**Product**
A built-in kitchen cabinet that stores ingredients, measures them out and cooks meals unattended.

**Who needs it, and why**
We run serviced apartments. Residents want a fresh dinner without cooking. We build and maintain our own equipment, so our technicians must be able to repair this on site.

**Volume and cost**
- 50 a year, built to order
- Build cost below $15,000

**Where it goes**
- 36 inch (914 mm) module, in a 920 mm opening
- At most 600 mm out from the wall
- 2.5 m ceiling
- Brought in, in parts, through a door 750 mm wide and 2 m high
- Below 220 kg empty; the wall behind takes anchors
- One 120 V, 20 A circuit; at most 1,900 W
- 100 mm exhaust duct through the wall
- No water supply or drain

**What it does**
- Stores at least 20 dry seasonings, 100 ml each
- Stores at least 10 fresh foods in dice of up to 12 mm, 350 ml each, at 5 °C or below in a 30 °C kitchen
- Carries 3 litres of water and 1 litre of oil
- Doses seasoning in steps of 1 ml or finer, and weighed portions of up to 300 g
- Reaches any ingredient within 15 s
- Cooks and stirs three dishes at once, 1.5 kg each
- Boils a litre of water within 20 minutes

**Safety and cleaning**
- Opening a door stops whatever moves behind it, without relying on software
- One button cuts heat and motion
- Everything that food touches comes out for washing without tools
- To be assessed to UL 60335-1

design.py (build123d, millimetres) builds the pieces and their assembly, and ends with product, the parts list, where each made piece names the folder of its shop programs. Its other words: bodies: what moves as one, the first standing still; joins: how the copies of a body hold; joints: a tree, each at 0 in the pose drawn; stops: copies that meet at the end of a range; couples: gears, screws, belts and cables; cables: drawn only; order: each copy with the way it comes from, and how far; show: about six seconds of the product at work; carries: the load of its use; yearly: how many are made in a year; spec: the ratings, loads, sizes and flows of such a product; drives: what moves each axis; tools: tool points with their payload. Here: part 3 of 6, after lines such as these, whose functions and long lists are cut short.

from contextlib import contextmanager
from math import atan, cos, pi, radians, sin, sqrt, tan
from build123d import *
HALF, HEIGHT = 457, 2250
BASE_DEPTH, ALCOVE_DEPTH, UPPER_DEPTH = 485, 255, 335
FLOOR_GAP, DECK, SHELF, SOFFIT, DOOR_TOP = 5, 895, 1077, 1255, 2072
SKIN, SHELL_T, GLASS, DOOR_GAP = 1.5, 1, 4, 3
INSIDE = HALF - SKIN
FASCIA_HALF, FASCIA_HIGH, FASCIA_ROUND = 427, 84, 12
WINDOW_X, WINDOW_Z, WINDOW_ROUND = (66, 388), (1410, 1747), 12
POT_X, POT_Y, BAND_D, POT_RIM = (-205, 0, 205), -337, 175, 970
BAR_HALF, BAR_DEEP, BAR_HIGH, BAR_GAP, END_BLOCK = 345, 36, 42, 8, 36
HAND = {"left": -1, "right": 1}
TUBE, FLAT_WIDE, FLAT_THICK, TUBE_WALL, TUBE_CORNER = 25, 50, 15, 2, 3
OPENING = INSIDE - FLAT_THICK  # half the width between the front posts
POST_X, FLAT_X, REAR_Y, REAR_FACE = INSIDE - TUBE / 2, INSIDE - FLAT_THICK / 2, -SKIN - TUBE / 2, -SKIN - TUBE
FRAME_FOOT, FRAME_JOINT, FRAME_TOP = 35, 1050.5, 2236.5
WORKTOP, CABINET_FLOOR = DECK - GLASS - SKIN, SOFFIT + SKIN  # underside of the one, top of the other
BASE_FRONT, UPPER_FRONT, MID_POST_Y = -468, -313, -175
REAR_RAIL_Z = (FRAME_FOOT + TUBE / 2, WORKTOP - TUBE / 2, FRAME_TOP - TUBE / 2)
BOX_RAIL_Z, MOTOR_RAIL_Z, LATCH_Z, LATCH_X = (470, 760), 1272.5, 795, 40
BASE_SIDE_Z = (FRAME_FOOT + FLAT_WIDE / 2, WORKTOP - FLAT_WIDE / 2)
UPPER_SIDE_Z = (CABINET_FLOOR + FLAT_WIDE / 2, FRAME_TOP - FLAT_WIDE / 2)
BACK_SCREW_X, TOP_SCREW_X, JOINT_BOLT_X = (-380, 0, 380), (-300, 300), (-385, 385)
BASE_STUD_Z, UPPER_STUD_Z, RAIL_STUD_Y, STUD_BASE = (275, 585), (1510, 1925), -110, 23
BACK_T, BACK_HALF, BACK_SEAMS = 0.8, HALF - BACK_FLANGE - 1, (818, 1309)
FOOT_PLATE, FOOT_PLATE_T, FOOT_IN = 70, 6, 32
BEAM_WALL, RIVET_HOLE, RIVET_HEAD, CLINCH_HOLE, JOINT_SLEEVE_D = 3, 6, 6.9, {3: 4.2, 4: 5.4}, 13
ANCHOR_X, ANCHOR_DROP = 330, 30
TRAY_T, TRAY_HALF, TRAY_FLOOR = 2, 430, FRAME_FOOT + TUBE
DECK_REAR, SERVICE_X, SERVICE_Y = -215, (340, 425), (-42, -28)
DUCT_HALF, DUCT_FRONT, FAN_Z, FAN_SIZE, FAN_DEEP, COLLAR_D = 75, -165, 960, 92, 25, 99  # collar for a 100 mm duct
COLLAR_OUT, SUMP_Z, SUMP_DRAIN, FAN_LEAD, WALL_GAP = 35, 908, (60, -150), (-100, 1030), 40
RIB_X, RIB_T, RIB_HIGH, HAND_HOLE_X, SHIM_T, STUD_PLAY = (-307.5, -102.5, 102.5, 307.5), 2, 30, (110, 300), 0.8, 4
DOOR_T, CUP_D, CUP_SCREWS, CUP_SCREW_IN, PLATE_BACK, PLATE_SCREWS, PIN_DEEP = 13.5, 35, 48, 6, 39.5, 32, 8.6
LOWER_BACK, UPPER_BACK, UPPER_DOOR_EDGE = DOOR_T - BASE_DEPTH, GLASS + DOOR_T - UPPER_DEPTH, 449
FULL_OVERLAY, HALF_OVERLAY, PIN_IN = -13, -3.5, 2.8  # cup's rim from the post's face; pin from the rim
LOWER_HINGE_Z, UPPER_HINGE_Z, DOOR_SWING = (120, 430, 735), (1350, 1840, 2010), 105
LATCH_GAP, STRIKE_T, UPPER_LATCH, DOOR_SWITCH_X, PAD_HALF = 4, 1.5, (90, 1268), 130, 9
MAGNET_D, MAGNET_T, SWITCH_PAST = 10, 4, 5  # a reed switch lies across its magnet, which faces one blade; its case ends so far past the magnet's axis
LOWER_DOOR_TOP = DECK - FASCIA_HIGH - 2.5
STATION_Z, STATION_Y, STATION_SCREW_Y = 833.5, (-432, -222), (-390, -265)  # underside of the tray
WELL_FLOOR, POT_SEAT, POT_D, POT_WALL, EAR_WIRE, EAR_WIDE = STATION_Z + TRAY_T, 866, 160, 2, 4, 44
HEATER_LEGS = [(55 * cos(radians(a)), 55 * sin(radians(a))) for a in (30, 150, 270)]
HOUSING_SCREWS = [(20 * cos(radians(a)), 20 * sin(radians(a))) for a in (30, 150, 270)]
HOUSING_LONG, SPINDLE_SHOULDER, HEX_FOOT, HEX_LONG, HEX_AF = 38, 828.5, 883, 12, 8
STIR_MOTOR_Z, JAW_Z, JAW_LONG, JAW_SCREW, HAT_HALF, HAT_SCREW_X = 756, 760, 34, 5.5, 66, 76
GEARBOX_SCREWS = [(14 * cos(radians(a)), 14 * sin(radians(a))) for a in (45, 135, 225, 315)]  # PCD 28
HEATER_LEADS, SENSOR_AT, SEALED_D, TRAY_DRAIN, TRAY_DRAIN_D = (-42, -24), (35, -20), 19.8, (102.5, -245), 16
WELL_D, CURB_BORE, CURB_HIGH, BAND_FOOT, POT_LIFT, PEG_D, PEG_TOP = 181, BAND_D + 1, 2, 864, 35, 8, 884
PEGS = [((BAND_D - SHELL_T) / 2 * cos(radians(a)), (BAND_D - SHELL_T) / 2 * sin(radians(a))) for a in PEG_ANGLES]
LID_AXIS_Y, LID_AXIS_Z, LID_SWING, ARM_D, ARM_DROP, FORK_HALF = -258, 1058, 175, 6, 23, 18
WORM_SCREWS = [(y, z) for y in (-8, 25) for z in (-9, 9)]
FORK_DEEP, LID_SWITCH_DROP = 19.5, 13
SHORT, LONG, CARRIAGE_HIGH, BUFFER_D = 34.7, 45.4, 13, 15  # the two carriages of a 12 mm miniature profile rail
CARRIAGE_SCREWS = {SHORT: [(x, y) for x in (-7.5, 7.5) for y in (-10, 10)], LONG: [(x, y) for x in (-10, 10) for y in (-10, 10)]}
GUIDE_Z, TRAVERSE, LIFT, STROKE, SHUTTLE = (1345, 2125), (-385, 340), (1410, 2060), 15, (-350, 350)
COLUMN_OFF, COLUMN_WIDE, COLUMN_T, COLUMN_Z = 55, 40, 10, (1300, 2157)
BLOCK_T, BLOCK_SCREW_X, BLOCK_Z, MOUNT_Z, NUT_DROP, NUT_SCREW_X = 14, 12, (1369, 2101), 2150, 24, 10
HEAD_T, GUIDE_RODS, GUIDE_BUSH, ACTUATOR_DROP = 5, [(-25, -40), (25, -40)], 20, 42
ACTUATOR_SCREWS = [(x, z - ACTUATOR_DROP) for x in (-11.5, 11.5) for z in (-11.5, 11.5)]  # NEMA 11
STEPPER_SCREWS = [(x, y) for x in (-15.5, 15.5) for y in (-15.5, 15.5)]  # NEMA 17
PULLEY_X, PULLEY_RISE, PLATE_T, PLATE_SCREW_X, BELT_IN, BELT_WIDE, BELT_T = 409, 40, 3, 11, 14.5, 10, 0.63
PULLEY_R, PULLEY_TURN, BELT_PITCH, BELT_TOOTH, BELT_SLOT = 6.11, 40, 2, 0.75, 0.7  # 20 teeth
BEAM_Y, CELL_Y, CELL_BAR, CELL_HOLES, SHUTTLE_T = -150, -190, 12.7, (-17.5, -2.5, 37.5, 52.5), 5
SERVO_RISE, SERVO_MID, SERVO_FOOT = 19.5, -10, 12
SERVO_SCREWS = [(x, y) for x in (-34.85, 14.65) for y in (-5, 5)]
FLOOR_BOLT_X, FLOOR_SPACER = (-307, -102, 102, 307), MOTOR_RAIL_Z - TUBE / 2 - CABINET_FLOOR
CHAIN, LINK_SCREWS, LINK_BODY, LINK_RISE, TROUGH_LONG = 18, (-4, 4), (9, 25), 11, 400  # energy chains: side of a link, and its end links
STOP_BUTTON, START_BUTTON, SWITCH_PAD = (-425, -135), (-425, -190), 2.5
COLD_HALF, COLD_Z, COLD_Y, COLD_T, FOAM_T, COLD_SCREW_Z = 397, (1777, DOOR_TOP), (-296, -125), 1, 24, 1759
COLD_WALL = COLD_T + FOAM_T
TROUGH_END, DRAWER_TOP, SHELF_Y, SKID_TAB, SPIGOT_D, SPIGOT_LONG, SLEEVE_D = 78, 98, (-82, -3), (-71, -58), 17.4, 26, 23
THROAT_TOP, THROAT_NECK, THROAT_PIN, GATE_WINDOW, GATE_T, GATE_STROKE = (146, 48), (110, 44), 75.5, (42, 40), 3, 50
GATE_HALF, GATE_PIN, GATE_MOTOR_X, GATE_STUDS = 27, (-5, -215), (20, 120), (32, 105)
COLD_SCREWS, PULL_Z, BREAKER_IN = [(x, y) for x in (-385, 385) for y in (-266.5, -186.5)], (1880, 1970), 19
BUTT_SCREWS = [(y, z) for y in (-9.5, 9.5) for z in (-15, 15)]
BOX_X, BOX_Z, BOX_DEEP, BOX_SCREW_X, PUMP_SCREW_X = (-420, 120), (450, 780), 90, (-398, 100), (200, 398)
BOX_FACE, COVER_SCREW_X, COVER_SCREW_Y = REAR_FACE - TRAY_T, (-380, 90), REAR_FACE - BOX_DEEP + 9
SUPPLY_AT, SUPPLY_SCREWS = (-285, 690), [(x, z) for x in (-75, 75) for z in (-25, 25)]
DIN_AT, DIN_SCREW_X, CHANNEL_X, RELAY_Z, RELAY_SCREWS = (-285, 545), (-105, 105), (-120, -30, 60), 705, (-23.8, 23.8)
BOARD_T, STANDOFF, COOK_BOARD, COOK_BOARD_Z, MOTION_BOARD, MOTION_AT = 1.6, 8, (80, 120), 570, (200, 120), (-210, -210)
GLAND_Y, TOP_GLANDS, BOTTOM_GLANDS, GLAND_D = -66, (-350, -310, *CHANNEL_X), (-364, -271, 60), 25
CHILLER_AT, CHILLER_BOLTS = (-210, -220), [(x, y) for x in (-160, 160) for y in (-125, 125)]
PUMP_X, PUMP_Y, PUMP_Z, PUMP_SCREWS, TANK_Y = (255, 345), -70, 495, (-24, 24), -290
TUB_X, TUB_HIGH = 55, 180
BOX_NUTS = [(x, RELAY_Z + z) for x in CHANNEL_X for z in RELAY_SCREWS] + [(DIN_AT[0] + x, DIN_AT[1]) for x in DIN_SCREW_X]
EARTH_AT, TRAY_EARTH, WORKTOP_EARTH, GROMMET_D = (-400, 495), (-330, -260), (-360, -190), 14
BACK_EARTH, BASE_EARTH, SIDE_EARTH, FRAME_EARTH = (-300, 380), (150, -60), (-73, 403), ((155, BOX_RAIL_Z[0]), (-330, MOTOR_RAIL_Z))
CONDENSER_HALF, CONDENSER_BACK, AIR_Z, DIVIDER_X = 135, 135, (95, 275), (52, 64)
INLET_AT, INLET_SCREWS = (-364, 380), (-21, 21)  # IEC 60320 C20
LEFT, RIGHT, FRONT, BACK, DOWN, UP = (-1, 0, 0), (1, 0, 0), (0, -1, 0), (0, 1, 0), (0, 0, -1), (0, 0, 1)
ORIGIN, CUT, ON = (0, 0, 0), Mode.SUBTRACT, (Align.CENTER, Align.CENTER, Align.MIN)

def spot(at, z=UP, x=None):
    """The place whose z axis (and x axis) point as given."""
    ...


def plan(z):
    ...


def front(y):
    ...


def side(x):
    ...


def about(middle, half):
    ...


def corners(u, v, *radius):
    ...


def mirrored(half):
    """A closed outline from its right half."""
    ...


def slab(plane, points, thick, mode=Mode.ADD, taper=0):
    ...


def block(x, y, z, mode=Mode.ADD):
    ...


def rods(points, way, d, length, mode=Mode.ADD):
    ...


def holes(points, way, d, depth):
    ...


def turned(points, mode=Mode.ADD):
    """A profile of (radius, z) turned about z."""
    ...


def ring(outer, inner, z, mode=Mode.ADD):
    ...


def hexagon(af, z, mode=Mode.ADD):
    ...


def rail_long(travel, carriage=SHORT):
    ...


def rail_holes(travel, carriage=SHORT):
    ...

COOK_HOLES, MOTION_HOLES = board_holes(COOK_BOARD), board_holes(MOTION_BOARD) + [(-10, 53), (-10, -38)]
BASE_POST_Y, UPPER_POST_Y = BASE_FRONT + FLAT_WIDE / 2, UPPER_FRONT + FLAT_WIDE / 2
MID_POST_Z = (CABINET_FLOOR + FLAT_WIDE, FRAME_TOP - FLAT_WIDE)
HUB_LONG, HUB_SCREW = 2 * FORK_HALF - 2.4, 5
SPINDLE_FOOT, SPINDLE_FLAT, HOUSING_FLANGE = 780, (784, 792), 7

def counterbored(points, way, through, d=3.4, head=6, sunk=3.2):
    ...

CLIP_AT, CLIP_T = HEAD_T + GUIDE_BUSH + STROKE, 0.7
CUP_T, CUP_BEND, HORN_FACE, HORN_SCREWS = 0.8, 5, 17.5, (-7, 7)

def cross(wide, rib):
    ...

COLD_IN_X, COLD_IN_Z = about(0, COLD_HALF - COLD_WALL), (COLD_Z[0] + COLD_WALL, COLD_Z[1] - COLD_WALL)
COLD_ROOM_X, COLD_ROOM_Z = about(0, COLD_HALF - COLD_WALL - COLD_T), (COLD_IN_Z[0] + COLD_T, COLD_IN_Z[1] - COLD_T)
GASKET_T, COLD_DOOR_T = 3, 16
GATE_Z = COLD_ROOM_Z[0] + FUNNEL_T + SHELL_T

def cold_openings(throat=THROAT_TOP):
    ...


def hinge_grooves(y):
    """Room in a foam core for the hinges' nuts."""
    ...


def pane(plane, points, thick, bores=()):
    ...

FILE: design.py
def make_deck():
    return pane(plan(0), corners(about(0, FASCIA_HALF), (GLASS - BASE_DEPTH, DECK_REAR)), GLASS, [(x, POT_Y, 0) for x in POT_X])


def make_fascia():
    return pane(front(0), mirrored([(FASCIA_HALF, 0), (FASCIA_HALF, -FASCIA_HIGH, FASCIA_ROUND)]), GLASS)


def make_glass_strip():
    return pane(front(0), corners(about(0, INSIDE - 0.5), (DOOR_TOP + DOOR_GAP - HEIGHT, 0)), GLASS)


def make_door_glass():
    return pane(front(0), corners(about(0, (UPPER_DOOR_EDGE - DOOR_GAP / 2) / 2), (0, DOOR_TOP - SOFFIT), 2), GLASS)


def make_door_core():
    return pane(front(0), corners(about(0, 202), (FLOOR_GAP + 4, LOWER_DOOR_TOP - 4)), DOOR_T - SKIN)


def make_cold_foam():
    with BuildPart() as foam:
        block(about(0, COLD_HALF - COLD_T), (COLD_Y[0], COLD_Y[1] - COLD_T), (COLD_Z[0] + COLD_T, COLD_Z[1] - COLD_T))
        chamfer(foam.edges().group_by(Axis.Y)[-1], COLD_T)
        block(COLD_IN_X, (COLD_Y[0], COLD_Y[1] - COLD_WALL), COLD_IN_Z, CUT)
        cold_openings()
        hinge_grooves(COLD_Y)
        for x, _ in COLD_SCREWS[::2]:
            block(about(x, 5), COLD_Y, (COLD_Z[0], COLD_Z[0] + 8), CUT)
    return foam.part


def make_cold_door_foam():
    with BuildPart() as foam:
        block(about(0, COLD_HALF - COLD_T), (COLD_T - COLD_DOOR_T, 0), (COLD_Z[0] + COLD_T, COLD_Z[1] - COLD_T))
        chamfer(foam.edges().group_by(Axis.Y)[0], COLD_T)
        hinge_grooves((-COLD_DOOR_T, -3))
    return foam.part


def make_cold_gasket():
    with BuildPart() as gasket:
        for inset, mode in ((5, Mode.ADD), (19, CUT)):
            slab(front(0), corners(about(0, COLD_HALF - inset), (COLD_Z[0] + inset, COLD_Z[1] - inset), 3), GASKET_T, mode)
    return gasket.part


def make_well_curb():
    """Seals the edges of glass and worktop, turns spills away, and leads the pot in."""
    with BuildPart() as curb:
        turned([(CURB_BORE / 2, WORKTOP - DECK), (WELL_D / 2, WORKTOP - DECK), (WELL_D / 2, 0), (WELL_D / 2 + 1.5, 0), (WELL_D / 2, CURB_HIGH),
                (CURB_BORE / 2 + 1.5, CURB_HIGH), (CURB_BORE / 2, 0)])
    return curb.part


def make_condenser_collar():
    """Leads the condenser's air straight to its slots."""
    with BuildPart() as collar:
        for more, mode in ((10, Mode.ADD), (0, CUT)):
            slab(front(-SKIN), corners(about(CHILLER_AT[0], CONDENSER_HALF - 3 + more), (AIR_Z[0] - more, AIR_Z[1] + more)), -SKIN - CHILLER_AT[1] - CONDENSER_BACK, mode)
    return collar.part


def make_air_divider():
    """Parts the gap to the wall: cool air comes down on its right, warm air rises on its left."""
    return pane(front(WALL_GAP), corners(DIVIDER_X, (FRAME_FOOT, FRAME_TOP)), WALL_GAP + SKIN - BACK_T)


# ---------------------------------------------------------------- bought fasteners and fittings
def button_screw(d, long):  # ISO 7380
    head, high = 1.9 * d, 0.55 * d
    with BuildPart() as screw:
        turned([(0, -long), (d / 2, -long), (d / 2, 0), (head / 2, 0), (head / 2, 0.2 * high), (0.36 * head, 0.72 * high), (0.22 * head, high), (0, high)])
        hexagon(0.63 * d, (0.3 * high, high), CUT)
    return screw.part


def cap_screw(d, long):  # ISO 4762
    with BuildPart() as screw:
        rods([ORIGIN], DOWN, d, long)
        rods([ORIGIN], UP, {2.5: 4.5, 3: 5.5, 4: 7, 8: 13}[d], d)
        hexagon(0.8 * d, (0.45 * d, d), CUT)
    return screw.part


def set_screw(d, long):  # ISO 4026
    with BuildPart() as screw:
        turned([(0, 0), (d / 2, 0), (d / 2, 0.12 * d - long), (0.38 * d, -long), (0, -long)])
        hexagon(d / 2, (-2, 0), CUT)
    return screw.part


def tapping_screw(d, long):
    with BuildPart() as screw:
        turned([(0, -long), (0.1 * d, -long), (d / 2, 0.8 * d - long), (d / 2, 0), (0.945 * d, 0), (0.945 * d, 0.48 * d), (0.64 * d, 0.83 * d), (0, 0.83 * d)])
        slab(plan(0.83 * d), cross(d, 0.2 * d), -0.4 * d, CUT)
    return screw.part


def nut(d, af, high, flange_d=0):
    with BuildPart() as part:
        hexagon(af, (0, high))
        if flange_d:
            Cylinder(flange_d / 2, 1, align=ON)
        holes([ORIGIN], UP, d, high)
    return part.part


def stepped(*steps, bore=0):
    """A round part from (diameter, from z, to z) steps."""
    with BuildPart() as part:
        for d, low, high in steps:
            rods([(0, 0, low)], UP, d, high - low)
            if bore:
                holes([(0, 0, low)], UP, bore, high - low)
    return part.part


def case(x, y, z, rounding=1.5):
    with BuildPart() as part:
        slab(plan(z[0]), corners(x, y, rounding), z[1] - z[0])
    return part.part


def make_nut_m4():
    return nut(4, 7, 3.2)


def make_nut_m5():
    return nut(5, 8, 5, flange_d=11.8)


def make_nut_m8():
    with BuildPart() as part:
        add(nut(8, 13, 6.8))
        ring(12, 8, (6.8, 9.2))
    return part.part


def make_rivet_nut():  # as set
    sunk = (RIVET_HEAD - RIVET_HOLE) / 2
    with BuildPart() as part:
        turned([(2.35, 0), (RIVET_HEAD / 2, 0), (RIVET_HOLE / 2, -sunk), (RIVET_HOLE / 2, -8.7), (2, -8.7), (2, -4.2), (2.35, -4.2)])
    return part.part


def make_clinch_nut_m3():
    return stepped((CLINCH_HOLE[3], -0.9, 0), (6.3, 0, 1.5), bore=3)


def make_clinch_nut_m4():
    return stepped((CLINCH_HOLE[4], -0.9, 0), (7.9, 0, 2), bore=4)


def make_joint_sleeve():
    return stepped((JOINT_SLEEVE_D, 0, TUBE), bore=8.5)


def make_foot_nut():
    return nut(10, 16, 5)


def make_cup_nut():
    return stepped((8, 0, 5.2), (16, 5.2, 9.2), bore=4)


def make_side_stud():
    return stepped((STUD_BASE, 0, 1.2), (5, 1.2, 25))


def make_bar_stud():
    return stepped((6.5, 0, 1), (5, 1, 45))


def make_side_spacer():
    return stepped((14, 1.2, FLAT_THICK - TUBE_WALL), bore=5.3)


def make_side_washer():
    return stepped((15, 0, 1.2), bore=5.3)


def make_shim():
    return stepped((9, 0, SHIM_T), bore=4.3)


def make_bar_spacer():
    return stepped((10, 1, BAR_DEEP - 1), bore=5.3)


def make_earth_washer():
    return stepped((8, 0, 0.5), bore=4.3)


def make_earth_lug():
    with BuildPart() as lug:
        ring(8, 4.3, (0, 0.8))
        block((3, 7), (-2, 2), (0, 0.8))
        block((6, 14), (-2, 2), (0, 4))
    return lug.part


def make_earth_pad():
    return stepped((STUD_BASE, 0, 0.8), (4, 0.8, 12))


def weld_stud():
    return stepped((5.5, 0, 0.8), (4, 0.8, 12))


def make_standoff():
    return stepped((4.2, 0, STANDOFF), bore=3)


def thumb_screw(long):
    return stepped((3, -long, 0), (10, 0, 6))


def make_floor_spacer():
    return stepped((10, 0, FLOOR_SPACER), bore=4.3)


def make_stirrer_knob():
    with BuildPart() as knob:
        turned([(0, -6), (2, -6), (2, 0), (7, 0), (6, 6, 4), (9.5, 14, 3), (0, 22)])
    return knob.part


def make_lid_pin():
    with BuildPart() as pin:
        turned([(0, 0), (3.2, 0), (4, 0.8), (4, 19.2), (3.2, 20), (0, 20)])
    return pin.part


def make_lid_bush():
    return stepped((15, 0, 1), (10.05, 1, 5.5), bore=8.08)


def make_guide_bush():
    return stepped((12, 0, 1), (8.03, 1, GUIDE_BUSH), bore=6.04)


def e_clip(groove, outside, thick):  # DIN 6799
    with BuildPart() as clip:
        ring(outside, groove, (0, thick))
        block((0, outside), about(0, 0.41 * groove), (0, thick), CUT)
    return clip.part


def make_rod_clip():
    return e_clip(5, 11, CLIP_T)


def make_auger_clip():
    return e_clip(8, 16, 1)


def make_bearing_outer_ring():
    return stepped((22, 0, 7), bore=12.6)


def make_bearing_inner_ring():
    return stepped((12.5, 0, 7), bore=8)


def make_shaft_seal():
    with BuildPart() as seal:
        turned([(11, 0), (11, 7), (5, 7), (5, 5), (6.5, 5.5), (9.5, 5.5), (9.5, 0)])
    return seal.part


def make_buffer():
    return stepped((BUFFER_D, 0, 9), (4, -6, 0))


def make_grommet():
    return stepped((GLAND_D + 3, -2, 0), (GLAND_D, 0, TRAY_T), (GLAND_D + 3, TRAY_T, TRAY_T + 2), bore=19)


def make_worktop_grommet():
    return stepped((GROMMET_D + 5, -2, 0), (GROMMET_D + 0.4, 0, 6), bore=10)


def make_port_sleeve():
    return stepped((GROMMET_D + 5, -2, 0), (GROMMET_D + 0.3, 0, COLD_WALL + COLD_T), bore=10)


def make_auger_sleeve():
    return stepped((SLEEVE_D + 5, -1.5, 0), (SLEEVE_D + 0.3, 0, COLD_WALL + COLD_T), bore=SPIGOT_D - 0.4)


def make_levelling_foot():
    with BuildPart() as foot:
        turned([(0, 0), (20, 0), (20, 4), (9, 12), (0, 12)])
        hexagon(14, (12, 18))
        rods([(0, 0, 18)], UP, 10, 34)
    return foot.part


def make_push_latch():
    return stepped((10.18, -40, 0), (12.5, 0, 0.6), (6.5, 0.6, LATCH_GAP - STRIKE_T))  # over its ribs, for a 10 mm hole


def make_strike():
    return stepped((15, 0, STRIKE_T))


def make_door_magnet():
    return stepped((MAGNET_D, 0, MAGNET_T))

def hinge_arm(edge):
    """x runs into the cabinet from the door's back, z from the post's face into the opening."""
    pin = edge + PIN_IN
    neck = pin + 11
    with BuildPart() as arm:
        block(about(PLATE_BACK - 3, 23), (-6.5, 6.5), (2, 12))
        block((PLATE_BACK - 19, PLATE_BACK + 20), (-4.5, 4.5), (2, 7), CUT)
        slab(front(3.8), [(-PIN_DEEP - 2.1, pin), (-PIN_DEEP - 0.6, pin), (-PIN_DEEP - 0.6, neck), (3, neck), (PLATE_BACK - 25, 5), (PLATE_BACK - 25, 12),
                          (5, neck + 5), (-PIN_DEEP - 2.1, neck + 5)], 7.6)
        rods([(-PIN_DEEP, 3.8, pin)], FRONT, 3, 7.6)
        holes([(-PIN_DEEP, 3.8, pin)], FRONT, 2.06, 7.6)
    return arm.part


def make_hinge_plate():
    """The hinge's arm clips onto its rail."""
    with BuildPart() as plate:
        with BuildSketch():
            with Locations((PLATE_BACK, 0)):
                SlotOverall(PLATE_SCREWS + 14, 14, rotation=90)
                Rectangle(38, 16)
        extrude(amount=2)
        holes([(PLATE_BACK, y, 0) for y in about(0, PLATE_SCREWS / 2)], UP, 4.2, 2)
        block(about(PLATE_BACK, 19), (-4.52, 4.52), (2, 7))
    return plate.part


def hinge_cup(edge):
    middle = edge + CUP_D / 2
    with BuildPart() as cup:
        with BuildSketch(Plane.YZ):
            with Locations((0, middle)):
                Circle(CUP_D / 2 + 1.2)
            with Locations((0, middle + CUP_SCREW_IN)):
                SlotOverall(62, 13)
        extrude(amount=1.2)
        holes([(0, y, middle + CUP_SCREW_IN) for y in about(0, CUP_SCREWS / 2)], RIGHT, 4.2, 1.2)
        rods([(0, 0, middle)], LEFT, CUP_D, 11.5)
        holes([(1.2, 0, middle)], LEFT, CUP_D - 1.2, 12.2)
        rods([(-PIN_DEEP, 7.4 + 1.2, edge + PIN_IN)], FRONT, 2, 17.2)
    return cup.part


def butt_leaf(leaf, knuckles):
    """It seats on x = 0 and turns about z; leaf 1 carries the pin."""
    with BuildPart() as part:
        block((-1.2, 0), (leaf * 2.8, leaf * 15), (-25, 25))
        for z in knuckles:
            rods([(-2.5, 0, z[0])], UP, 5, z[1] - z[0])
            block((-1.2, 0), (0, leaf * 2.8), z)
        rods([(-2.5, 0, -25)], UP, 2.5 if leaf > 0 else 2.56, 50, Mode.ADD if leaf > 0 else CUT)
        holes([(0, y, z) for y, z in BUTT_SCREWS if y * leaf > 0], LEFT, 3.2, 1.2)
    return part.part


def make_cold_hinge_leaf():
    return butt_leaf(1, [(-25, -8), (8, 25)])


def make_cold_hinge_flap():
    return butt_leaf(-1, [(-7.9, 7.9)])


def make_lower_hinge_arm():
    return hinge_arm(FULL_OVERLAY)


def make_lower_hinge_cup():
    return hinge_cup(FULL_OVERLAY)


def make_upper_hinge_arm():
    return hinge_arm(HALF_OVERLAY)


def make_upper_hinge_cup():
    return hinge_cup(HALF_OVERLAY)


# ---------------------------------------------------------------- bought drive parts
def profile_rail(travel, carriage=SHORT):
    with BuildPart() as rail:
        Box(rail_long(travel, carriage), 12, 8, align=ON)
        counterbored([(x, 0, 8) for x in rail_holes(travel, carriage)], DOWN, 8, 3.5, 6, 4.5)
    return rail.part


def make_traverse_rail():
    return profile_rail(TRAVERSE, LONG)


def make_lift_rail():
    return profile_rail(LIFT)


def make_shuttle_rail():
    return profile_rail(SHUTTLE)


def make_carriage(long=SHORT):
    with BuildPart() as carriage:
        block(about(0, long / 2), (-13.5, 13.5), (3, CARRIAGE_HIGH))
        block(about(0, long / 2), (-6.03, 6.03), (3, 8.03), CUT)
        holes([(x, y, CARRIAGE_HIGH) for x, y in CARRIAGE_SCREWS[long]], DOWN, 3, 3.5)
    return carriage.part


def stepper(long, tail):
    """NEMA 17, its face on z = 0; the tail holds encoder and brake."""
    with BuildPart() as motor:
        Box(42.3, 42.3, long, align=(Align.CENTER, Align.CENTER, Align.MAX))
        chamfer(motor.edges().filter_by(Axis.Z), 3.5)
        rods([ORIGIN], UP, 22, 2)
        rods([(0, 0, -long)], DOWN, 38, tail)
        holes([(0, 0, 2)], DOWN, 5.06, 22)
        holes([(x, y, 0) for x, y in STEPPER_SCREWS], DOWN, 3, 4.5)
    return motor.part


def make_belt_motor():
    return stepper(48, 14)


def make_lift_motor():
    return stepper(40, 36)


def d_shaft(d, inside, long, flat):
    with BuildPart() as shaft:
        rods([(0, 0, 0.05 - inside)], UP, d, inside + long - 0.05)
        block((flat - d / 2, d), (-d, d), (3, long), CUT)
    return shaft.part


def make_stepper_shaft():
    return d_shaft(5, 20, 24, 4.5)


def gearbox_face():
    rods([ORIGIN], UP, 22, 2.5)
    holes([(0, 0, 2.5)], DOWN, 8.06, 17.5)
    holes([(x, y, 0) for x, y in GEARBOX_SCREWS], DOWN, 3, 7)


def make_stirrer_motor():
    with BuildPart() as motor:
        turned([(0, 0), (18, 0), (18, -39.5), (17.9, -39.5), (17.9, -96.5), (16, -96.5), (16, -110.5), (0, -110.5)])
        gearbox_face()
    return motor.part


def make_stirrer_motor_shaft():
    return d_shaft(8, 15, 20, 7)


def make_dosing_motor():
    with BuildPart() as motor:
        slab(plan(0), corners((-19, 19), (-19, 19), 3), -36)
        rods([(0, 19, -18)], BACK, 35.8, 96)
        rods([(0, 115, -18)], BACK, 32, 14)
        gearbox_face()
    return motor.part


def make_dosing_motor_shaft():
    return d_shaft(8, 15, 18, 7)


def make_lid_motor():
    """Its face is on z = 0 and the motor's can points along x."""
    with BuildPart() as motor:
        slab(plan(0), corners((-14.5, 31.5), (-16, 16), 3), -25)
        rods([(31.5, 0, -12.5)], RIGHT, 24.4, 39)
        rods([ORIGIN], UP, 9.9, 0.8)
        holes([(0, 0, 0.8)], DOWN, 6.06, 15.8)
        holes([(x, y, 0) for x, y in WORM_SCREWS], DOWN, 3, 5)
    return motor.part


def make_lid_motor_shaft():
    return d_shaft(6, 15, 14, 5.5)


def make_actuator():
    with BuildPart() as actuator:
        slab(plan(0), corners((-14.1, 14.1), (-14.1, 14.1), 2), -30)
        rods([ORIGIN], UP, 22, 2)
        rods([ORIGIN], UP, 12, 9)
        holes([(0, 0, 9)], DOWN, 6.06, 35)
        holes([(x, z + ACTUATOR_DROP, 0) for x, z in ACTUATOR_SCREWS], DOWN, 2.5, 3.5)
    return actuator.part


def make_actuator_rod():
    with BuildPart() as rod:
        rods([(0, 0, COLUMN_T + 1)], DOWN, 6, 36.5)
        holes([(0, 0, COLUMN_T + 1)], DOWN, 3, 6)
    return rod.part


def make_gate_actuator():
    with BuildPart() as actuator:
        block(GATE_MOTOR_X, (-9, 9), (0, 15))
        block(GATE_MOTOR_X, (9, 20), (0, 2))
        holes([(x, 14.5, 0) for x in GATE_STUDS], UP, 5.8, 2)
        holes([(GATE_MOTOR_X[0], 0, 8)], RIGHT, 9.06, 70)
    return actuator.part


def make_gate_actuator_rod():
    """Its tongue carries the pin that the gate drops onto."""
    under, neck = GATE_Z - COLD_ROOM_Z[0], GATE_PIN[0] + 11
    with BuildPart() as rod:
        rods([(neck, 0, 8)], RIGHT, 9, 80)
        block((neck, neck + 3), (-4.5, 4.5), (0.3, 8))
        block((GATE_PIN[0] - 4, neck), (-4.5, 4.5), (0.3, under - 0.2))
        rods([(GATE_PIN[0], 0, 1)], UP, 4, under + GATE_T)
    return rod.part


def make_servo():
    with BuildPart() as servo:
        slab(plan(-26.7), corners((-30.3, 10.1), (-10, 10), 1.5), 36.7)
        slab(plan(0), corners(about(SERVO_MID - 0.1, 28.5), (-9.5, 9.5), 1.5), 2.5)
        rods([(0, 0, 10)], UP, 13, 2)
        holes([(0, 0, 12)], DOWN, 6.06, 12)
        holes([(x, y, 0) for x, y in SERVO_SCREWS], UP, 4.4, 2.5)
    return servo.part


def make_servo_spline():
    return stepped((6, 0.05, 15.4), bore=3)


def make_servo_horn():
    with BuildPart() as horn:
        rods([(0, 0, HORN_FACE)], DOWN, 21, 5)
        holes([(0, 0, 15.4)], DOWN, 6, 3)
        holes([(0, 0, HORN_FACE)], DOWN, 3.2, 5)
        holes([(x, 0, HORN_FACE) for x in HORN_SCREWS], DOWN, 3, 5)
    return horn.part


def make_servo_coupling():
    return stepped((13, 12.4, 30), bore=6)


def toothed_wheel(teeth, od, groove, z):
    with BuildSketch(plan(z[0])) as wheel:
        Circle(od / 2)
        with PolarLocations(od / 2, teeth):
            Rectangle(2 * groove, 1.5 * groove, mode=CUT)
    extrude(wheel.sketch, z[1] - z[0])


def pulley(teeth, od, groove, flange_d, flange_t, face, hub, bore, screw):
    """Its hub's end lies on z = 0, with the set screw along x."""
    with BuildPart() as part:
        Cylinder(hub[0] / 2, hub[1], align=ON)
        rods([(0, 0, hub[1]), (0, 0, hub[1] + flange_t + face)], UP, flange_d, flange_t)
        toothed_wheel(teeth, od, groove, (hub[1] + flange_t, hub[1] + flange_t + face))
        holes([ORIGIN], UP, bore, hub[1] + 2 * flange_t + face)
        holes([(0, 0, hub[1] / 2)], RIGHT, screw, hub[0])
    return part.part


def make_belt_pulley():
    return pulley(20, 2 * PULLEY_R, 0.75, 16, 1, BELT_WIDE + 1, (16, 7), 5, 3)


def make_jaw_coupling():
    """Its hubs and spider are drawn as one; a set screw bears on the flat of each shaft."""
    with BuildPart() as coupling:
        ring(25, 8, (0, JAW_LONG))
        holes([(0, 0, JAW_SCREW)], FRONT, 4, 13)
        holes([(0, 0, JAW_LONG - JAW_SCREW)], RIGHT, 4, 13)
    return coupling.part


def make_idler_wheel():
    with BuildPart() as wheel:
        rods([(0, 0, BELT_IN - 6.5), (0, 0, BELT_IN + 5.5)], UP, 16, 1)
        toothed_wheel(20, 2 * PULLEY_R, 0.75, about(BELT_IN, 5.5))
        holes([ORIGIN], UP, 5.06, 2 * BELT_IN)
    return wheel.part


def make_idler_stud():
    return stepped((5, -10, BELT_IN + 6.6), (10, 0, BELT_IN - 6.6), (8, BELT_IN + 6.6, BELT_IN + 8.6))


def belt(centres, r, thick, wide):
    with BuildPart() as part:
        with BuildSketch():
            SlotCenterToCenter(centres, 2 * (r + thick))
            SlotCenterToCenter(centres, 2 * r, mode=CUT)
        extrude(amount=wide / 2, both=True)
    return part.part


def make_long_belt():
    return belt(2 * PULLEY_X, PULLEY_R, BELT_T, BELT_WIDE)


def make_lift_screw():
    low, high = BLOCK_Z[0] + BLOCK_T / 2, BLOCK_Z[1] - BLOCK_T / 2
    return stepped((8, low - 9, high + 35), (10, low, high))


def make_lift_nut():
    with BuildPart() as part:
        ring(14, 10.1, (-BLOCK_T, 0))
        ring(27, 10.1, (0, 4))
        holes([(x, 0, 0) for x in about(0, NUT_SCREW_X + 0.5)], UP, 3.4, 4)
    return part.part


def make_lift_coupling():
    with BuildPart() as coupling:
        turned([(4, 0), (9.5, 0), (9.5, 25), (2.5, 25), (2.5, 13), (4, 13)])
    return coupling.part


def make_chain_end():
    """It is screwed down at the origin, and its chain leaves along x."""
    with BuildPart() as link:
        block((LINK_SCREWS[0] - 4, LINK_BODY[1]), about(0, CHAIN / 2), (0, 2))
        block(LINK_BODY, about(0, CHAIN / 2), (2, CHAIN + 2))
        block(LINK_BODY, about(0, CHAIN / 2 - 1.5), (3.5, CHAIN + 0.5), CUT)
        holes([(x, 0, 0) for x in LINK_SCREWS], UP, 3.4, 2)
    return link.part


def make_load_cell():
    with BuildPart() as cell:
        block((CELL_HOLES[0] - 5, CELL_HOLES[3] + 5), about(0, CELL_BAR / 2), (0, CELL_BAR))
        holes([(x, CELL_BAR, CELL_BAR / 2) for x in about(17.5, 4.5)], FRONT, 10, 2 * CELL_BAR)
        holes([(x, 0, 0) for x in CELL_HOLES], UP, 4, CELL_BAR)
    return cell.part


# ---------------------------------------------------------------- bought electrics, heating, cooling and pumps
HEATER_HIGH, BOSS_DROP = POT_SEAT - WELL_FLOOR, 14


def make_heater():
    with BuildPart() as heater:
        turned([(16, HEATER_HIGH), (74, HEATER_HIGH), (74, HEATER_HIGH - 6), (62, HEATER_HIGH - 6), (60, HEATER_HIGH - 15, 3), (50, HEATER_HIGH - 15, 3),
                (48, HEATER_HIGH - 6), (16, HEATER_HIGH - 6)])
        rods([(x, y, 0) for x, y in HEATER_LEGS], UP, 11, HEATER_HIGH - 6)
        holes([(x, y, 0) for x, y in HEATER_LEGS], UP, 4, 10)
        rods([(*HEATER_LEADS, -BOSS_DROP)], UP, SEALED_D, HEATER_HIGH + BOSS_DROP - 5)  # potted terminals, which end under the tray
        holes([(*SENSOR_AT, 0)], UP, 14, HEATER_HIGH)
    return heater.part


def make_pot_sensor():
    return stepped((SEALED_D, -BOSS_DROP, 14), (24, 2, 4))  # sits in its grommet, clear of the heater


def make_pot_sensor_head():
    """As the pot presses it in; without a pot its spring lifts it 3 mm above the heater."""
    return stepped((8, 14, HEATER_HIGH - 3), (12, HEATER_HIGH - 3, HEATER_HIGH))


def make_fan():
    with BuildPart() as fan:
        slab(plan(0), corners(about(0, FAN_SIZE / 2), about(0, FAN_SIZE / 2), 5), FAN_DEEP)
        holes([ORIGIN], UP, FAN_SIZE - 4, FAN_DEEP)
        rods([ORIGIN], UP, 36, 23)
        slab(plan(0), cross(FAN_SIZE - 2, 4), 2)
        for k in range(7):
            with Locations(Rot(0, 0, 360 * k / 7) * Pos(29, 0, 13) * Rot(50, 0, 0)):
                Box(25, 22, 1.2)
    return fan.part


def make_grease_filter():
    return stepped((47.6, 0, 8))


def make_condensing_unit():
    with BuildPart() as unit:
        slab(plan(0), corners((-190, 190), (-140, 140), 8), 3)
        holes([(x, y, 0) for x, y in CHILLER_BOLTS], UP, 8.5, 3)
        block(about(0, CONDENSER_HALF), (70, CONDENSER_BACK), (3, 215))  # condenser behind its filter
        rods([(0, 70, 110)], FRONT, 200, 45)  # fan shroud with its guard
        with Locations((-60, -60, 3)):
            Cylinder(78, 165, align=ON)  # compressor
        fillet(unit.edges().filter_by(GeomType.CIRCLE).filter_by(lambda e: abs(e.radius - 78) < 0.1).sort_by(Axis.Z)[-1], 45)
        block((10, 75), (-90, -30), (40, 110))  # starting gear
        rods([(115, -40, 3)], UP, 24, 120)  # filter drier
        block((135, 188), (-100, 60), (3, 43))  # dish in which the melt water dries
        block((137, 186), (-98, 58), (5, 43), CUT)
    return unit.part


def make_evaporator():
    with BuildPart() as plate:
        block((-250, 250), (-50, 50), (-2, 0))
        for y in range(-40, 41, 20):
            block((-240, 240), about(y, 4), (-7, -2))
    return plate.part


def make_cold_fan():
    with BuildPart() as fan:
        slab(plan(0), corners((-20, 20), (-20, 20), 3), -10)
        turned(corners((9, 15), (-10, -2)), CUT)  # draws from below
        block((10, 20), (-14, 14), (-8.5, -2), CUT)  # and blows along the evaporator
        slab(plan(-10), cross(31, 2), 1)  # guard
    return fan.part


def make_cold_probe():
    return case((-15, 15), (-3, 3), (0, 6))


def make_pump():
    with BuildPart() as pump:
        rods([ORIGIN], DOWN, 28, 46)
        slab(plan(0), corners((-29, 29), (-19, 19), 9), 3)
        rods([(0, 0, 3)], UP, 38, 22)
        rods([(x, -12, 14) for x in (-9, 9)], FRONT, 5, 18)
        holes([(x, 0, 0) for x in PUMP_SCREWS], UP, 3.4, 3)
    return pump.part


def make_reservoir():
    with BuildPart() as tank:
        Box(130, 190, 230, align=ON)
        fillet(tank.edges(), 15)
        block((-63, 63), (-80, 80), (15, 215), CUT)
        rods([(0, 45, 230)], UP, 48, 24)
        holes([(0, 45, 254)], DOWN, 7, 40)
    return tank.part


def make_waste_tub():
    with BuildPart() as tub:
        slab(plan(0), corners((-55, 55), (-95, 95), 12), TUB_HIGH)
        slab(plan(2), corners((-53, 53), (-93, 93), 10), TUB_HIGH, CUT)
    return tub.part


def make_nozzle():
    return stepped((9, 0, 16), (5, -14, 0), bore=2.5)


def make_power_supply():
    with BuildPart() as supply:
        Box(215, 115, 30, align=ON)
        block((95, 108), (-50, 50), (15, 30), CUT)  # terminals
        holes([(x, y, 0) for x, y in SUPPLY_SCREWS], UP, 4, 5)
    return supply.part


def make_heater_relay():
    with BuildPart() as relay:
        Box(45, 60, 23, align=ON)
        for y in RELAY_SCREWS:
            block((-5, 5), about(y, 6.5), (3, 23), CUT)
        holes([(0, y, 0) for y in RELAY_SCREWS], UP, 4.4, 3)
    return relay.part


def make_din_rail():  # 35 x 7.5, EN 60715
    with BuildPart() as rail:
        slab(side(-115), mirrored([(13.5, 0), (13.5, 6.5), (17.5, 6.5), (17.5, 7.5), (12.5, 7.5), (12.5, 1)]), 230)
        holes([(x, 0, 0) for x in DIN_SCREW_X], UP, 4.5, 1)
    return rail.part


def din_module(wide, high):
    with BuildPart() as module:
        slab(side(-wide / 2), mirrored([(17.5, 7.5), (17.5, 6.5), (16.9, 6.5), (17.5, 4), (43, 4), (43, high - 18), (22.5, high - 18), (22.5, high)]), wide)
    return module.part


def make_breaker():
    return din_module(36, 76)


def make_contactor():
    return din_module(36, 68)


def make_cooling_controller():
    return din_module(70, 66)


def make_terminal_block():
    return din_module(42, 48)


def make_mains_inlet():
    with BuildPart() as inlet:
        slab(plan(0), corners((-26, 26), (-17, 17), 4), 6)
        block((-16, 16), (-12, 12), (6, 30))
        block((-14.5, 14.5), (-10.5, 10.5), (0, 20), CUT)
        for x, y in ((-6.5, -4), (6.5, -4), (0, 4)):
            block(about(x, 2.5), about(y, 1), (4, 20))
        holes([(x, 0, 0) for x in INLET_SCREWS], UP, 3, 6)
    return inlet.part


def make_stop_button():
    with BuildPart() as button:
        turned([(0, 14), (11, 14), (11, 0), (15, 0), (15, -12), (11, -14), (11, -24), (20, -26), (20, -39, 6), (0, -39)])
    return button.part


def make_stop_contacts():
    with BuildPart() as contacts:
        Box(30, 40, 45, align=ON)
        holes([ORIGIN], UP, 22, 14)
    return contacts.part


def make_start_button():
    """Its collar keeps it from being pressed by chance."""
    with BuildPart() as button:
        turned([(0, 14), (11, 14), (11, 0), (15, 0), (15, -5), (12, -5), (12, -4), (0, -4)])
    return button.part


def make_start_contacts():
    return make_stop_contacts()


def make_proximity_switch():
    return case((-4, 4), (-4, 4), (0, 28), 0.5)


def make_door_switch():
    return make_proximity_switch()


def make_switch_pad():
    return case((-4, 4), (-9, 9), (0, SWITCH_PAD), 0.5)


def make_lid_switch():
    return stepped((4, 0, 15.5))


def make_leak_sensor():
    return case((-20, 20), (-12, 12), (0, 10))


def make_light_strip():
    return case(about(0, (WINDOW_Z[1] - WINDOW_Z[0]) / 2 - 4), (-4, 4), (0, 3))


def make_computer():
    with BuildPart() as computer:
        slab(plan(0), corners((-48, 48), (-34, 34), 5), 26)
        for y in range(-24, 25, 8):
            block((-40, 40), about(y, 1.5), (22, 26), CUT)
    return computer.part


# ---------------------------------------------------------------- where each copy goes, in the order of assembly
PLACES, BODIES, JOINS, STEPS = {}, {"frame": []}, [], [[]]
JOINTS, STOPS, COUPLES, DRIVES = [], [], [], []
RIVETING = {}  # for each frame, its steps, to which the rivet nuts are added
HINGE_PLATES = {}


def place(piece, places, body="frame"):
    """Notes copies of a piece, on one body or on one each, and gives their names."""
    known = PLACES.setdefault(piece, [])
    names = [f"{piece}-{len(known) + k + 1}" for k in range(len(places))]
    known.extend(places)
    for name, owner in zip(names, [body] * len(names) if isinstance(body, str) else body):
        BODIES.setdefault(owner, []).append(name)
    return names


def put(names, way, travel=40, **more):
    """One step: straight in from a way, or along a path of several moves."""
    STEPS[-1].append({"put": names, **({"path": way} if isinstance(way, list) else {"from": way, "travel": travel}), **more})
    return names


def fit(piece, places, way, travel=40, body="frame"):
    return put(place(piece, places, body), way, travel)


def fit_unit(fixed, moving, at, way, bodies, travel=40, moving_at=None):
    """The two parts of a bought unit go in together."""
    return put(place(fixed, [at], bodies[0]) + place(moving, [moving_at or at], bodies[1]), way, travel)


def screws(piece, points, way, body="frame", travel=None, then=None):
    """Screws or nuts that bear at the points and come from the way given; then: the further moves that lead out."""
    travel = travel or float(piece.split("x")[-1]) + 1
    return fit(piece, [spot(p, way) for p in points], [tuple(Vector(way) * travel), *then] if then else way, travel, body)


def join(kind, these, those):
    """Joins copies pair by pair; a single name is joined to every copy on the other side."""
    these, those = ([names] if isinstance(names, str) else names for names in (these, those))
    count = max(len(these), len(those))
    JOINS.extend([these[k % len(these)], those[k % len(those)], kind] for k in range(count))


def frame_screws(members, points, way, under, piece="Screw M4x12", **path):
    """Screws through a piece of the thickness `under` into rivet nuts; these are set in the members once their frame is coated."""
    nuts = place("Rivet nut", [spot(Vector(p) - Vector(way) * under, way) for p in points])
    RIVETING["upper" if points[0][2] > FRAME_JOINT else "lower"].append({"put": nuts, "from": way, "travel": 10})
    join("crimp", nuts, members)
    return screws(piece, points, way, **path)


def clinch(size, points, way, sheet, body="frame"):
    join("press", fit(f"Clinch nut M{size}", [spot(p, way) for p in points], way, 5, body), sheet)


def earth_stud(at, way, thick, toward):
    """A screw through the sheet, with serrated washer, lug and nut on the face at the point."""
    screws("Screw M4x12", [Vector(at) - Vector(way) * thick], tuple(-Vector(way)))
    for piece, out in (("Earth washer", 0), ("Earth lug", 0.5), ("Nut M4", 1.3)):
        fit(piece, [spot(Vector(at) + Vector(way) * out, way, toward)], way, 15)


def welded_earth(at, way, toward, on, stud_kind="Earth stud"):
    """The same on a weld stud, where a screw would show or can't pass."""
    join("weld", fit(stud_kind, [spot(at, way)], way, 15), on)
    for piece, out in (("Earth washer", 0.8), ("Earth lug", 1.3), ("Nut M4", 2.1)):
        fit(piece, [spot(Vector(at) + Vector(way) * out, way, toward)], way, 15)


def shimmed_screws(members, points, way, under, **path):
    """Through a pan that goes in between the frames with room to spare; a shim fills the gap at each screw."""
    fit("Shim", [spot(Vector(p) - Vector(way) * (under + SHIM_T), way) for p in points], UP, 20)
    frame_screws(members, points, way, under + SHIM_T, **path)


def hinge_plates(storey, back, levels):
    """They go on while the driver still has the whole width of the cabinet."""
    for hand, s in HAND.items():
        inward = (-s, 0, 0)
        HINGE_PLATES[storey, hand] = fit("Hinge plate", [spot((s * OPENING, back, z), inward) for z in levels], inward)
        frame_screws(f"{hand.title()} {storey} post-1", [(s * (OPENING - 2), back + PLATE_BACK, z) for at in levels for z in about(at, PLATE_SCREWS / 2)], inward, 2)


@contextmanager
def group(name, way, travel=40, **more):
    """What is fitted inside is built aside first."""
    STEPS.append([])
    yield
    steps = STEPS.pop()
    STEPS[-1].append({"group": name, "steps": steps})
    put(["@" + name], way, travel, **more)


def joint(name, kind, on, at, axis, travel=None, **more):
    """The body that moves has the joint's name."""
    JOINTS.append({"name": name, "type": kind, "on": on, "moves": name, "at": at, "axis": axis, **({"range": travel} if travel else {}), **more})


def drive(name, by, rated, peak, speed, **more):
    DRIVES.append({"joint": name, "by": by, "rated": rated, "peak": peak, "speed": speed, **more})


def points(base, local):
    return [tuple((base * Pos(p)).position) for p in local]


def bearing(at, way, housing, shaft_body, body="frame", travel=20):
    outer, inner = fit_unit("Bearing outer ring", "Bearing inner ring", at, way, (body, shaft_body), travel)
    join("press", outer, housing)
    return inner


def weld_frame(posts, rails, side_rail, levels, front_posts):
    """Two rear posts with their cross rails, and a side frame on each; MIG fillets."""
    rear = fit(posts[0], [Pos(x, REAR_Y, posts[1]) for x in about(0, POST_X)], UP)
    across = {piece: fit(piece, [Pos(0, REAR_Y, z) for z in heights], BACK) for piece, heights in rails.items()}
    for post in rear:
        join("weld", post, sum(across.values(), []))
    sides = fit(side_rail, [Pos(s * FLAT_X, 0, z) * Rot(0, 90 - 90 * s, 0) for z in levels for s in (-1, 1)], FRONT)
    fronts = [fit(f"{hand.title()} {front_posts[0]}", [Pos(s * FLAT_X, *front_posts[1:])], FRONT)[0] for hand, s in HAND.items()]
    join("weld", sides, rear)
    join("weld", sides, fronts)
    return rear, across, sides, fronts


def joint_sleeves(z, rail):
    join("weld", fit("Joint sleeve", [Pos(x, REAR_Y, z) for x in JOINT_BOLT_X], UP), rail)


def build_lower_frame():
    with group("lower frame", UP):
        rails = {"Rear rail": REAR_RAIL_Z[:2], "Mounting rail": BOX_RAIL_Z, "Joint rail": [FRAME_JOINT - TUBE / 2]}
        rear, behind, _, fronts = weld_frame(("Lower rear post", FRAME_FOOT), rails, "Lower side rail", BASE_SIDE_Z, ("lower post", BASE_POST_Y, FRAME_FOOT))
        latch_face = LOWER_BACK + LATCH_GAP
        across = fit("Front rail", [Pos(0, BASE_FRONT + TUBE / 2, REAR_RAIL_Z[0])], FRONT) + fit("Latch rail", [Pos(0, latch_face + TUBE / 2, LATCH_Z)], FRONT)
        for post in fronts:
            join("weld", post, across)
        joint_sleeves(FRAME_JOINT - TUBE, behind["Joint rail"])
        seats = [Pos(x, y, FRAME_FOOT) * Rot(0, 0, turn) for (x, y), turn in zip(corners(about(0, INSIDE), (BASE_FRONT, -SKIN)), (0, 90, 180, 270))]
        join("weld", fit("Foot plate", seats, DOWN), fronts + rear[::-1])  # dressed flush on the outside
        RIVETING["lower"] = STEPS[-1]
    with_feet = [seat * Pos(FOOT_IN, FOOT_IN, 0) for seat in seats]
    fit("Foot nut", [at * Pos(0, 0, -FOOT_PLATE_T - 5) for at in with_feet], DOWN)
    fit("Levelling foot", [at * Pos(0, 0, -FRAME_FOOT) for at in with_feet], DOWN)
    join("press", fit("Push latch", [spot((x, latch_face, LATCH_Z), FRONT) for x in about(0, LATCH_X)], FRONT, 50), across[1])
    pads = fit("Switch pad", [spot((s * (DOOR_SWITCH_X + 9), LOWER_SWITCH[0], LATCH_Z - TUBE / 2), DOWN, BACK) for s in (-1, 1)], DOWN)
    join("glue", pads, across[1])
    join("glue", fit("Door switch", [spot((s * (DOOR_SWITCH_X - SWITCH_PAST), *LOWER_SWITCH), (s, 0, 0)) for s in (-1, 1)], DOWN), pads)
    welded_earth((FRAME_EARTH[0][0], REAR_FACE, FRAME_EARTH[0][1]), FRONT, DOWN, behind["Mounting rail"][0])
    hinge_plates("lower", LOWER_BACK, LOWER_HINGE_Z)


def build_upper_frame():
    with group("upper frame", UP):
        rails = {"Joint rail": [FRAME_JOINT + TUBE / 2], "Mounting rail": [MOTOR_RAIL_Z], "Guide beam": GUIDE_Z, "Rear rail": REAR_RAIL_Z[2:]}
        _, across, sides, fronts = weld_frame(("Upper rear post", FRAME_JOINT), rails, "Upper side rail", UPPER_SIDE_Z,
                                              ("upper post", UPPER_POST_Y, CABINET_FLOOR))
        joint_sleeves(FRAME_JOINT, across["Joint rail"])
        join("weld", fit("Shuttle beam", [Pos(0, BEAM_Y, MOTOR_RAIL_Z)], DOWN), sides[:2])
        for x, pair in zip(about(0, FLAT_X), (sides[::2], sides[1::2])):
            join("weld", fit("Middle post", [Pos(x, MID_POST_Y, MID_POST_Z[0]) * Rot(0, 0, 180 * (x < 0))], RIGHT if x > 0 else LEFT), pair)
        join("weld", fit("Front rail", [Pos(0, UPPER_FRONT + TUBE / 2, REAR_RAIL_Z[2])], FRONT), fronts)
        join("weld", fit("Wall bracket", [Pos(x, -SKIN - TUBE_CORNER, FRAME_TOP - TUBE) for x in about(0, ANCHOR_X)], BACK), across["Rear rail"])
        RIVETING["upper"] = STEPS[-1]
    screws("Cap screw M8x60", [(x, REAR_Y, FRAME_JOINT + TUBE) for x in JOINT_BOLT_X], UP)
    screws("Nut M8", [(x, REAR_Y, FRAME_JOINT - TUBE) for x in JOINT_BOLT_X], DOWN, travel=15)
    welded_earth((FRAME_EARTH[1][0], REAR_FACE, FRAME_EARTH[1][1]), FRONT, LEFT, across["Mounting rail"])
    hinge_plates("upper", UPPER_BACK, UPPER_HINGE_Z)


def build_electrical_box():
    def on_plate(x, z, out=0):
        return spot((x, BOX_FACE - out, z), FRONT)

    with group("electrical box", FRONT, 100):
        box = fit("Electrical box", [Pos()], FRONT)
        seats = [(at + x, COOK_BOARD_Z + z) for at in CHANNEL_X for x, z in COOK_HOLES]
        join("press", fit("Standoff", [on_plate(x, z, -TRAY_T) for x, z in seats], BACK, 10), box)
        clinch(4, [(x, REAR_FACE, z) for x, z in BOX_NUTS], BACK, box)
        for z, way in ((BOX_Z[0] + TRAY_T, UP), (BOX_Z[1] - TRAY_T, DOWN)):
            clinch(4, [(x, COVER_SCREW_Y, z) for x in COVER_SCREW_X], way, box)
        fit("Power supply", [on_plate(*SUPPLY_AT)], FRONT, 100)
        screws("Screw M4x6", [(SUPPLY_AT[0] + x, REAR_FACE, SUPPLY_AT[1] + z) for x, z in SUPPLY_SCREWS], BACK)
        earth_stud((EARTH_AT[0], BOX_FACE, EARTH_AT[1]), FRONT, TRAY_T, RIGHT)
        fit("Heater relay", [on_plate(x, RELAY_Z) for x in CHANNEL_X], FRONT, 100)
        screws("Screw M4x8", [(x, BOX_FACE - 3, RELAY_Z + z) for x in CHANNEL_X for z in RELAY_SCREWS], FRONT)
        rail = fit("DIN rail", [on_plate(*DIN_AT)], FRONT, 100)
        screws("Screw M4x6", [(DIN_AT[0] + x, BOX_FACE - 1, DIN_AT[1]) for x in DIN_SCREW_X], FRONT)
        for piece, x in DIN_MODULES.items():  # each has its own spring clip
            join("snap", fit(piece, [on_plate(x, DIN_AT[1])], FRONT, 100), rail)
        fit("Cook board", [on_plate(x, COOK_BOARD_Z, STANDOFF - TRAY_T) for x in CHANNEL_X], FRONT, 100)
        screws("Screw M3x6", [(x, REAR_FACE - STANDOFF - BOARD_T, z) for x, z in seats], FRONT)
        join("snap", fit("Grommet", [Pos(x, GLAND_Y, BOX_Z[1] - TRAY_T) for x in TOP_GLANDS], UP, 10), box)
        join("snap", fit("Grommet", [Pos(x, GLAND_Y, BOX_Z[0]) for x in BOTTOM_GLANDS], DOWN, 10), box)
    frame_screws(["Mounting rail-1", "Mounting rail-2"], [(x, BOX_FACE, z) for x in BOX_SCREW_X for z in BOX_RAIL_Z], FRONT, TRAY_T)
    fit("Box cover", [Pos()], FRONT)
    screws("Screw M4x6", [(x, COVER_SCREW_Y, BOX_Z[1] + 1) for x in COVER_SCREW_X], UP)
    screws("Screw M4x6", [(x, COVER_SCREW_Y, BOX_Z[0] - 1) for x in COVER_SCREW_X], DOWN)


def build_station(n, x, grommets):
    """Heater, spindle and gear motor of one pot, on the station tray."""
    stirrer, axis, foot = f"stirrer {n}", Pos(x, POT_Y, 0), STATION_Z - HOUSING_LONG
    with group(f"spindle {n}", DOWN, 150):
        housing = fit("Spindle housing", [axis * Pos(0, 0, STATION_Z)], UP)
        with group(f"shaft {n}", UP, 80):  # the upper bearing is pressed on by its inner ring, and then into the housing by its outer one
            spindle = fit("Stirrer spindle", [axis * Pos(0, 0, SPINDLE_FOOT)], UP, body=stirrer)
            outer, inner = fit_unit("Bearing outer ring", "Bearing inner ring", axis * Pos(0, 0, SPINDLE_SHOULDER - 7), DOWN, ("frame", stirrer), 55)
            join("press", inner, spindle)
        join("press", outer, housing)
        join("press", bearing(axis * Pos(0, 0, foot), DOWN, housing, stirrer, travel=30), spindle)
        join("press", fit("Shaft seal", [axis * Pos(0, 0, SPINDLE_SHOULDER + 1)], UP, 70), housing)
        fit("Jaw coupling", [axis * Pos(0, 0, JAW_Z)], DOWN, body=stirrer)
        screws("Set screw M4x8", [(x + 11.5, POT_Y, JAW_Z + JAW_LONG - JAW_SCREW)], RIGHT, stirrer)
    screws("Screw M4x8", [(x + dx, POT_Y + dy, WELL_FLOOR) for dx, dy in HOUSING_SCREWS], UP)
    sensor = fit_unit("Pot sensor", "Pot sensor head", axis * Pos(*SENSOR_AT, WELL_FLOOR), UP, ("frame", "frame"))
    join("press", sensor[0], grommets[1])
    fit("Heater", [axis * Pos(0, 0, WELL_FLOOR)], UP, 150)
    fit("Pot peg", [axis * Pos(dx, dy, WELL_FLOOR) for dx, dy in PEGS], UP)
    screws("Screw M4x8", [(x + dx, POT_Y + dy, STATION_Z) for dx, dy in HEATER_LEGS + PEGS], DOWN)
    with group(f"stirrer drive {n}", DOWN):
        fit("Motor bracket", [axis * Pos(0, 0, STATION_Z)], UP)
        face = axis * Pos(0, 0, STIR_MOTOR_Z)
        by = fit_unit("Stirrer motor", "Stirrer motor shaft", face, DOWN, ("frame", stirrer), moving_at=face * Rot(0, 0, -90))
        screws("Screw M3x8", [(x + dx, POT_Y + dy, STIR_MOTOR_Z + TRAY_T) for dx, dy in GEARBOX_SCREWS], UP)
    screws("Screw M4x8", [(x + dx, POT_Y, STATION_Z - TRAY_T) for dx in about(0, HAT_SCREW_X)], DOWN)
    screws("Set screw M4x8", [(x, POT_Y - 11, JAW_Z + JAW_SCREW)], FRONT, stirrer)
    joint(stirrer, "hinge", "frame", (x, POT_Y, STATION_Z), UP)
    drive(stirrer, by, 2.5, 4.5, 360)

def build_deck():
    with group("stations", UP, 300):
        tray = fit("Station tray", [Pos(0, 0, STATION_Z)], UP)
        join("weld", fit("Tray drain", [Pos(*TRAY_DRAIN, WELL_FLOOR)], DOWN), tray)
        grommets = fit("Grommet", [Pos(x + dx, POT_Y + dy, STATION_Z) for x in POT_X for dx, dy in (HEATER_LEADS, SENSOR_AT)], UP, 10)
        join("snap", grommets, tray)
        clinch(4, [(x + dx, POT_Y, WELL_FLOOR) for x in POT_X for dx in about(0, HAT_SCREW_X)], UP, tray)
        earth_stud((*TRAY_EARTH, STATION_Z), DOWN, TRAY_T, BACK)
        for n, x in enumerate(POT_X, 1):
            build_station(n, x, grommets[2 * n - 2:2 * n])
    top_rails = ["Lower side rail-3", "Lower side rail-4"]
    for s, rail in zip((-1, 1), top_rails):
        shimmed_screws(rail, [(s * (OPENING - SHIM_T - TRAY_T), y, BASE_SIDE_Z[1]) for y in STATION_SCREW_Y], (-s, 0, 0), TRAY_T)
    with group("worktop", [(0, 0, 20), (0, -500, 0)]):
        worktop = fit("Worktop", [Pos()], UP)
        join("weld", fit("Deck rib", [Pos(x, 0, WORKTOP) for x in RIB_X], DOWN), worktop)
    join("glue", worktop, top_rails)
    earth_stud((*WORKTOP_EARTH, WORKTOP), DOWN, SKIN, BACK)
    deck = fit("Deck", [Pos(0, 0, DECK - GLASS)], UP, 100)  # on a silicone bed
    borders = fit("Deck border", [Pos(x, 0, DECK - GLASS) for x in (-INSIDE, FASCIA_HALF + 0.5)], UP)
    join("glue", worktop, deck + borders + fit("Fascia", [Pos(0, GLASS - BASE_DEPTH, DECK)], FRONT))
    join("glue", fit("Well curb", [Pos(x, POT_Y, DECK) for x in POT_X], UP), deck)
    return deck


def build_lid_drive(n, x, fork):
    lid, axis = f"lid {n}", (LID_AXIS_Y, LID_AXIS_Z)
    face = (x - FORK_HALF - SKIN, *axis)
    join("press", fit("Lid bush", [spot((x + FORK_HALF - 1, *axis), RIGHT)], LEFT, 8), fork)
    with group(f"lid arm {n}", FRONT):
        hub = fit("Lid hub", [spot((x - HUB_LONG / 2, *axis), RIGHT)], UP, body=lid)
        join("solder", fit("Lid arm", [Pos(x, *axis)], DOWN, body=lid), hub)  # silver brazed with a torch
    by = fit_unit("Lid motor", "Lid motor shaft", spot(face, RIGHT), [(-15, 0, 0), (0, -110, 0)], ("frame", lid), moving_at=spot(face, RIGHT, FRONT))
    for pair, out in ((WORM_SCREWS[:2], [(0, -60, 0)]), (WORM_SCREWS[2:], [(0, 0, -40), (0, 25, 0), (0, 0, -200)])):
        screws("Screw M3x6", [(x - FORK_HALF, LID_AXIS_Y + y, LID_AXIS_Z + z) for y, z in pair], RIGHT, then=out)
    screws("Set screw M4x5", [(x - HUB_LONG / 2 + HUB_SCREW, LID_AXIS_Y - 7.5, LID_AXIS_Z)], FRONT, lid)
    fit("Lid pin", [spot((x + HUB_LONG / 2 - 11, *axis), RIGHT)], RIGHT, 22, lid)
    screws("Set screw M4x5", [(x + HUB_LONG / 2 - HUB_SCREW, LID_AXIS_Y - 9, LID_AXIS_Z)], FRONT, lid)
    join("glue", fit("Lid switch", [spot((x + ARM_D / 2 + 1, LID_AXIS_Y, LID_AXIS_Z - LID_SWITCH_DROP), RIGHT)], RIGHT, 18), fork)  # sees the arm of the shut lid
    joint(lid, "hinge", "frame", (x, *axis), LEFT, (0, LID_SWING))
    drive(lid, by, 1.5, 2.3, 36, brake=True)  # there is no brake: the worm locks itself
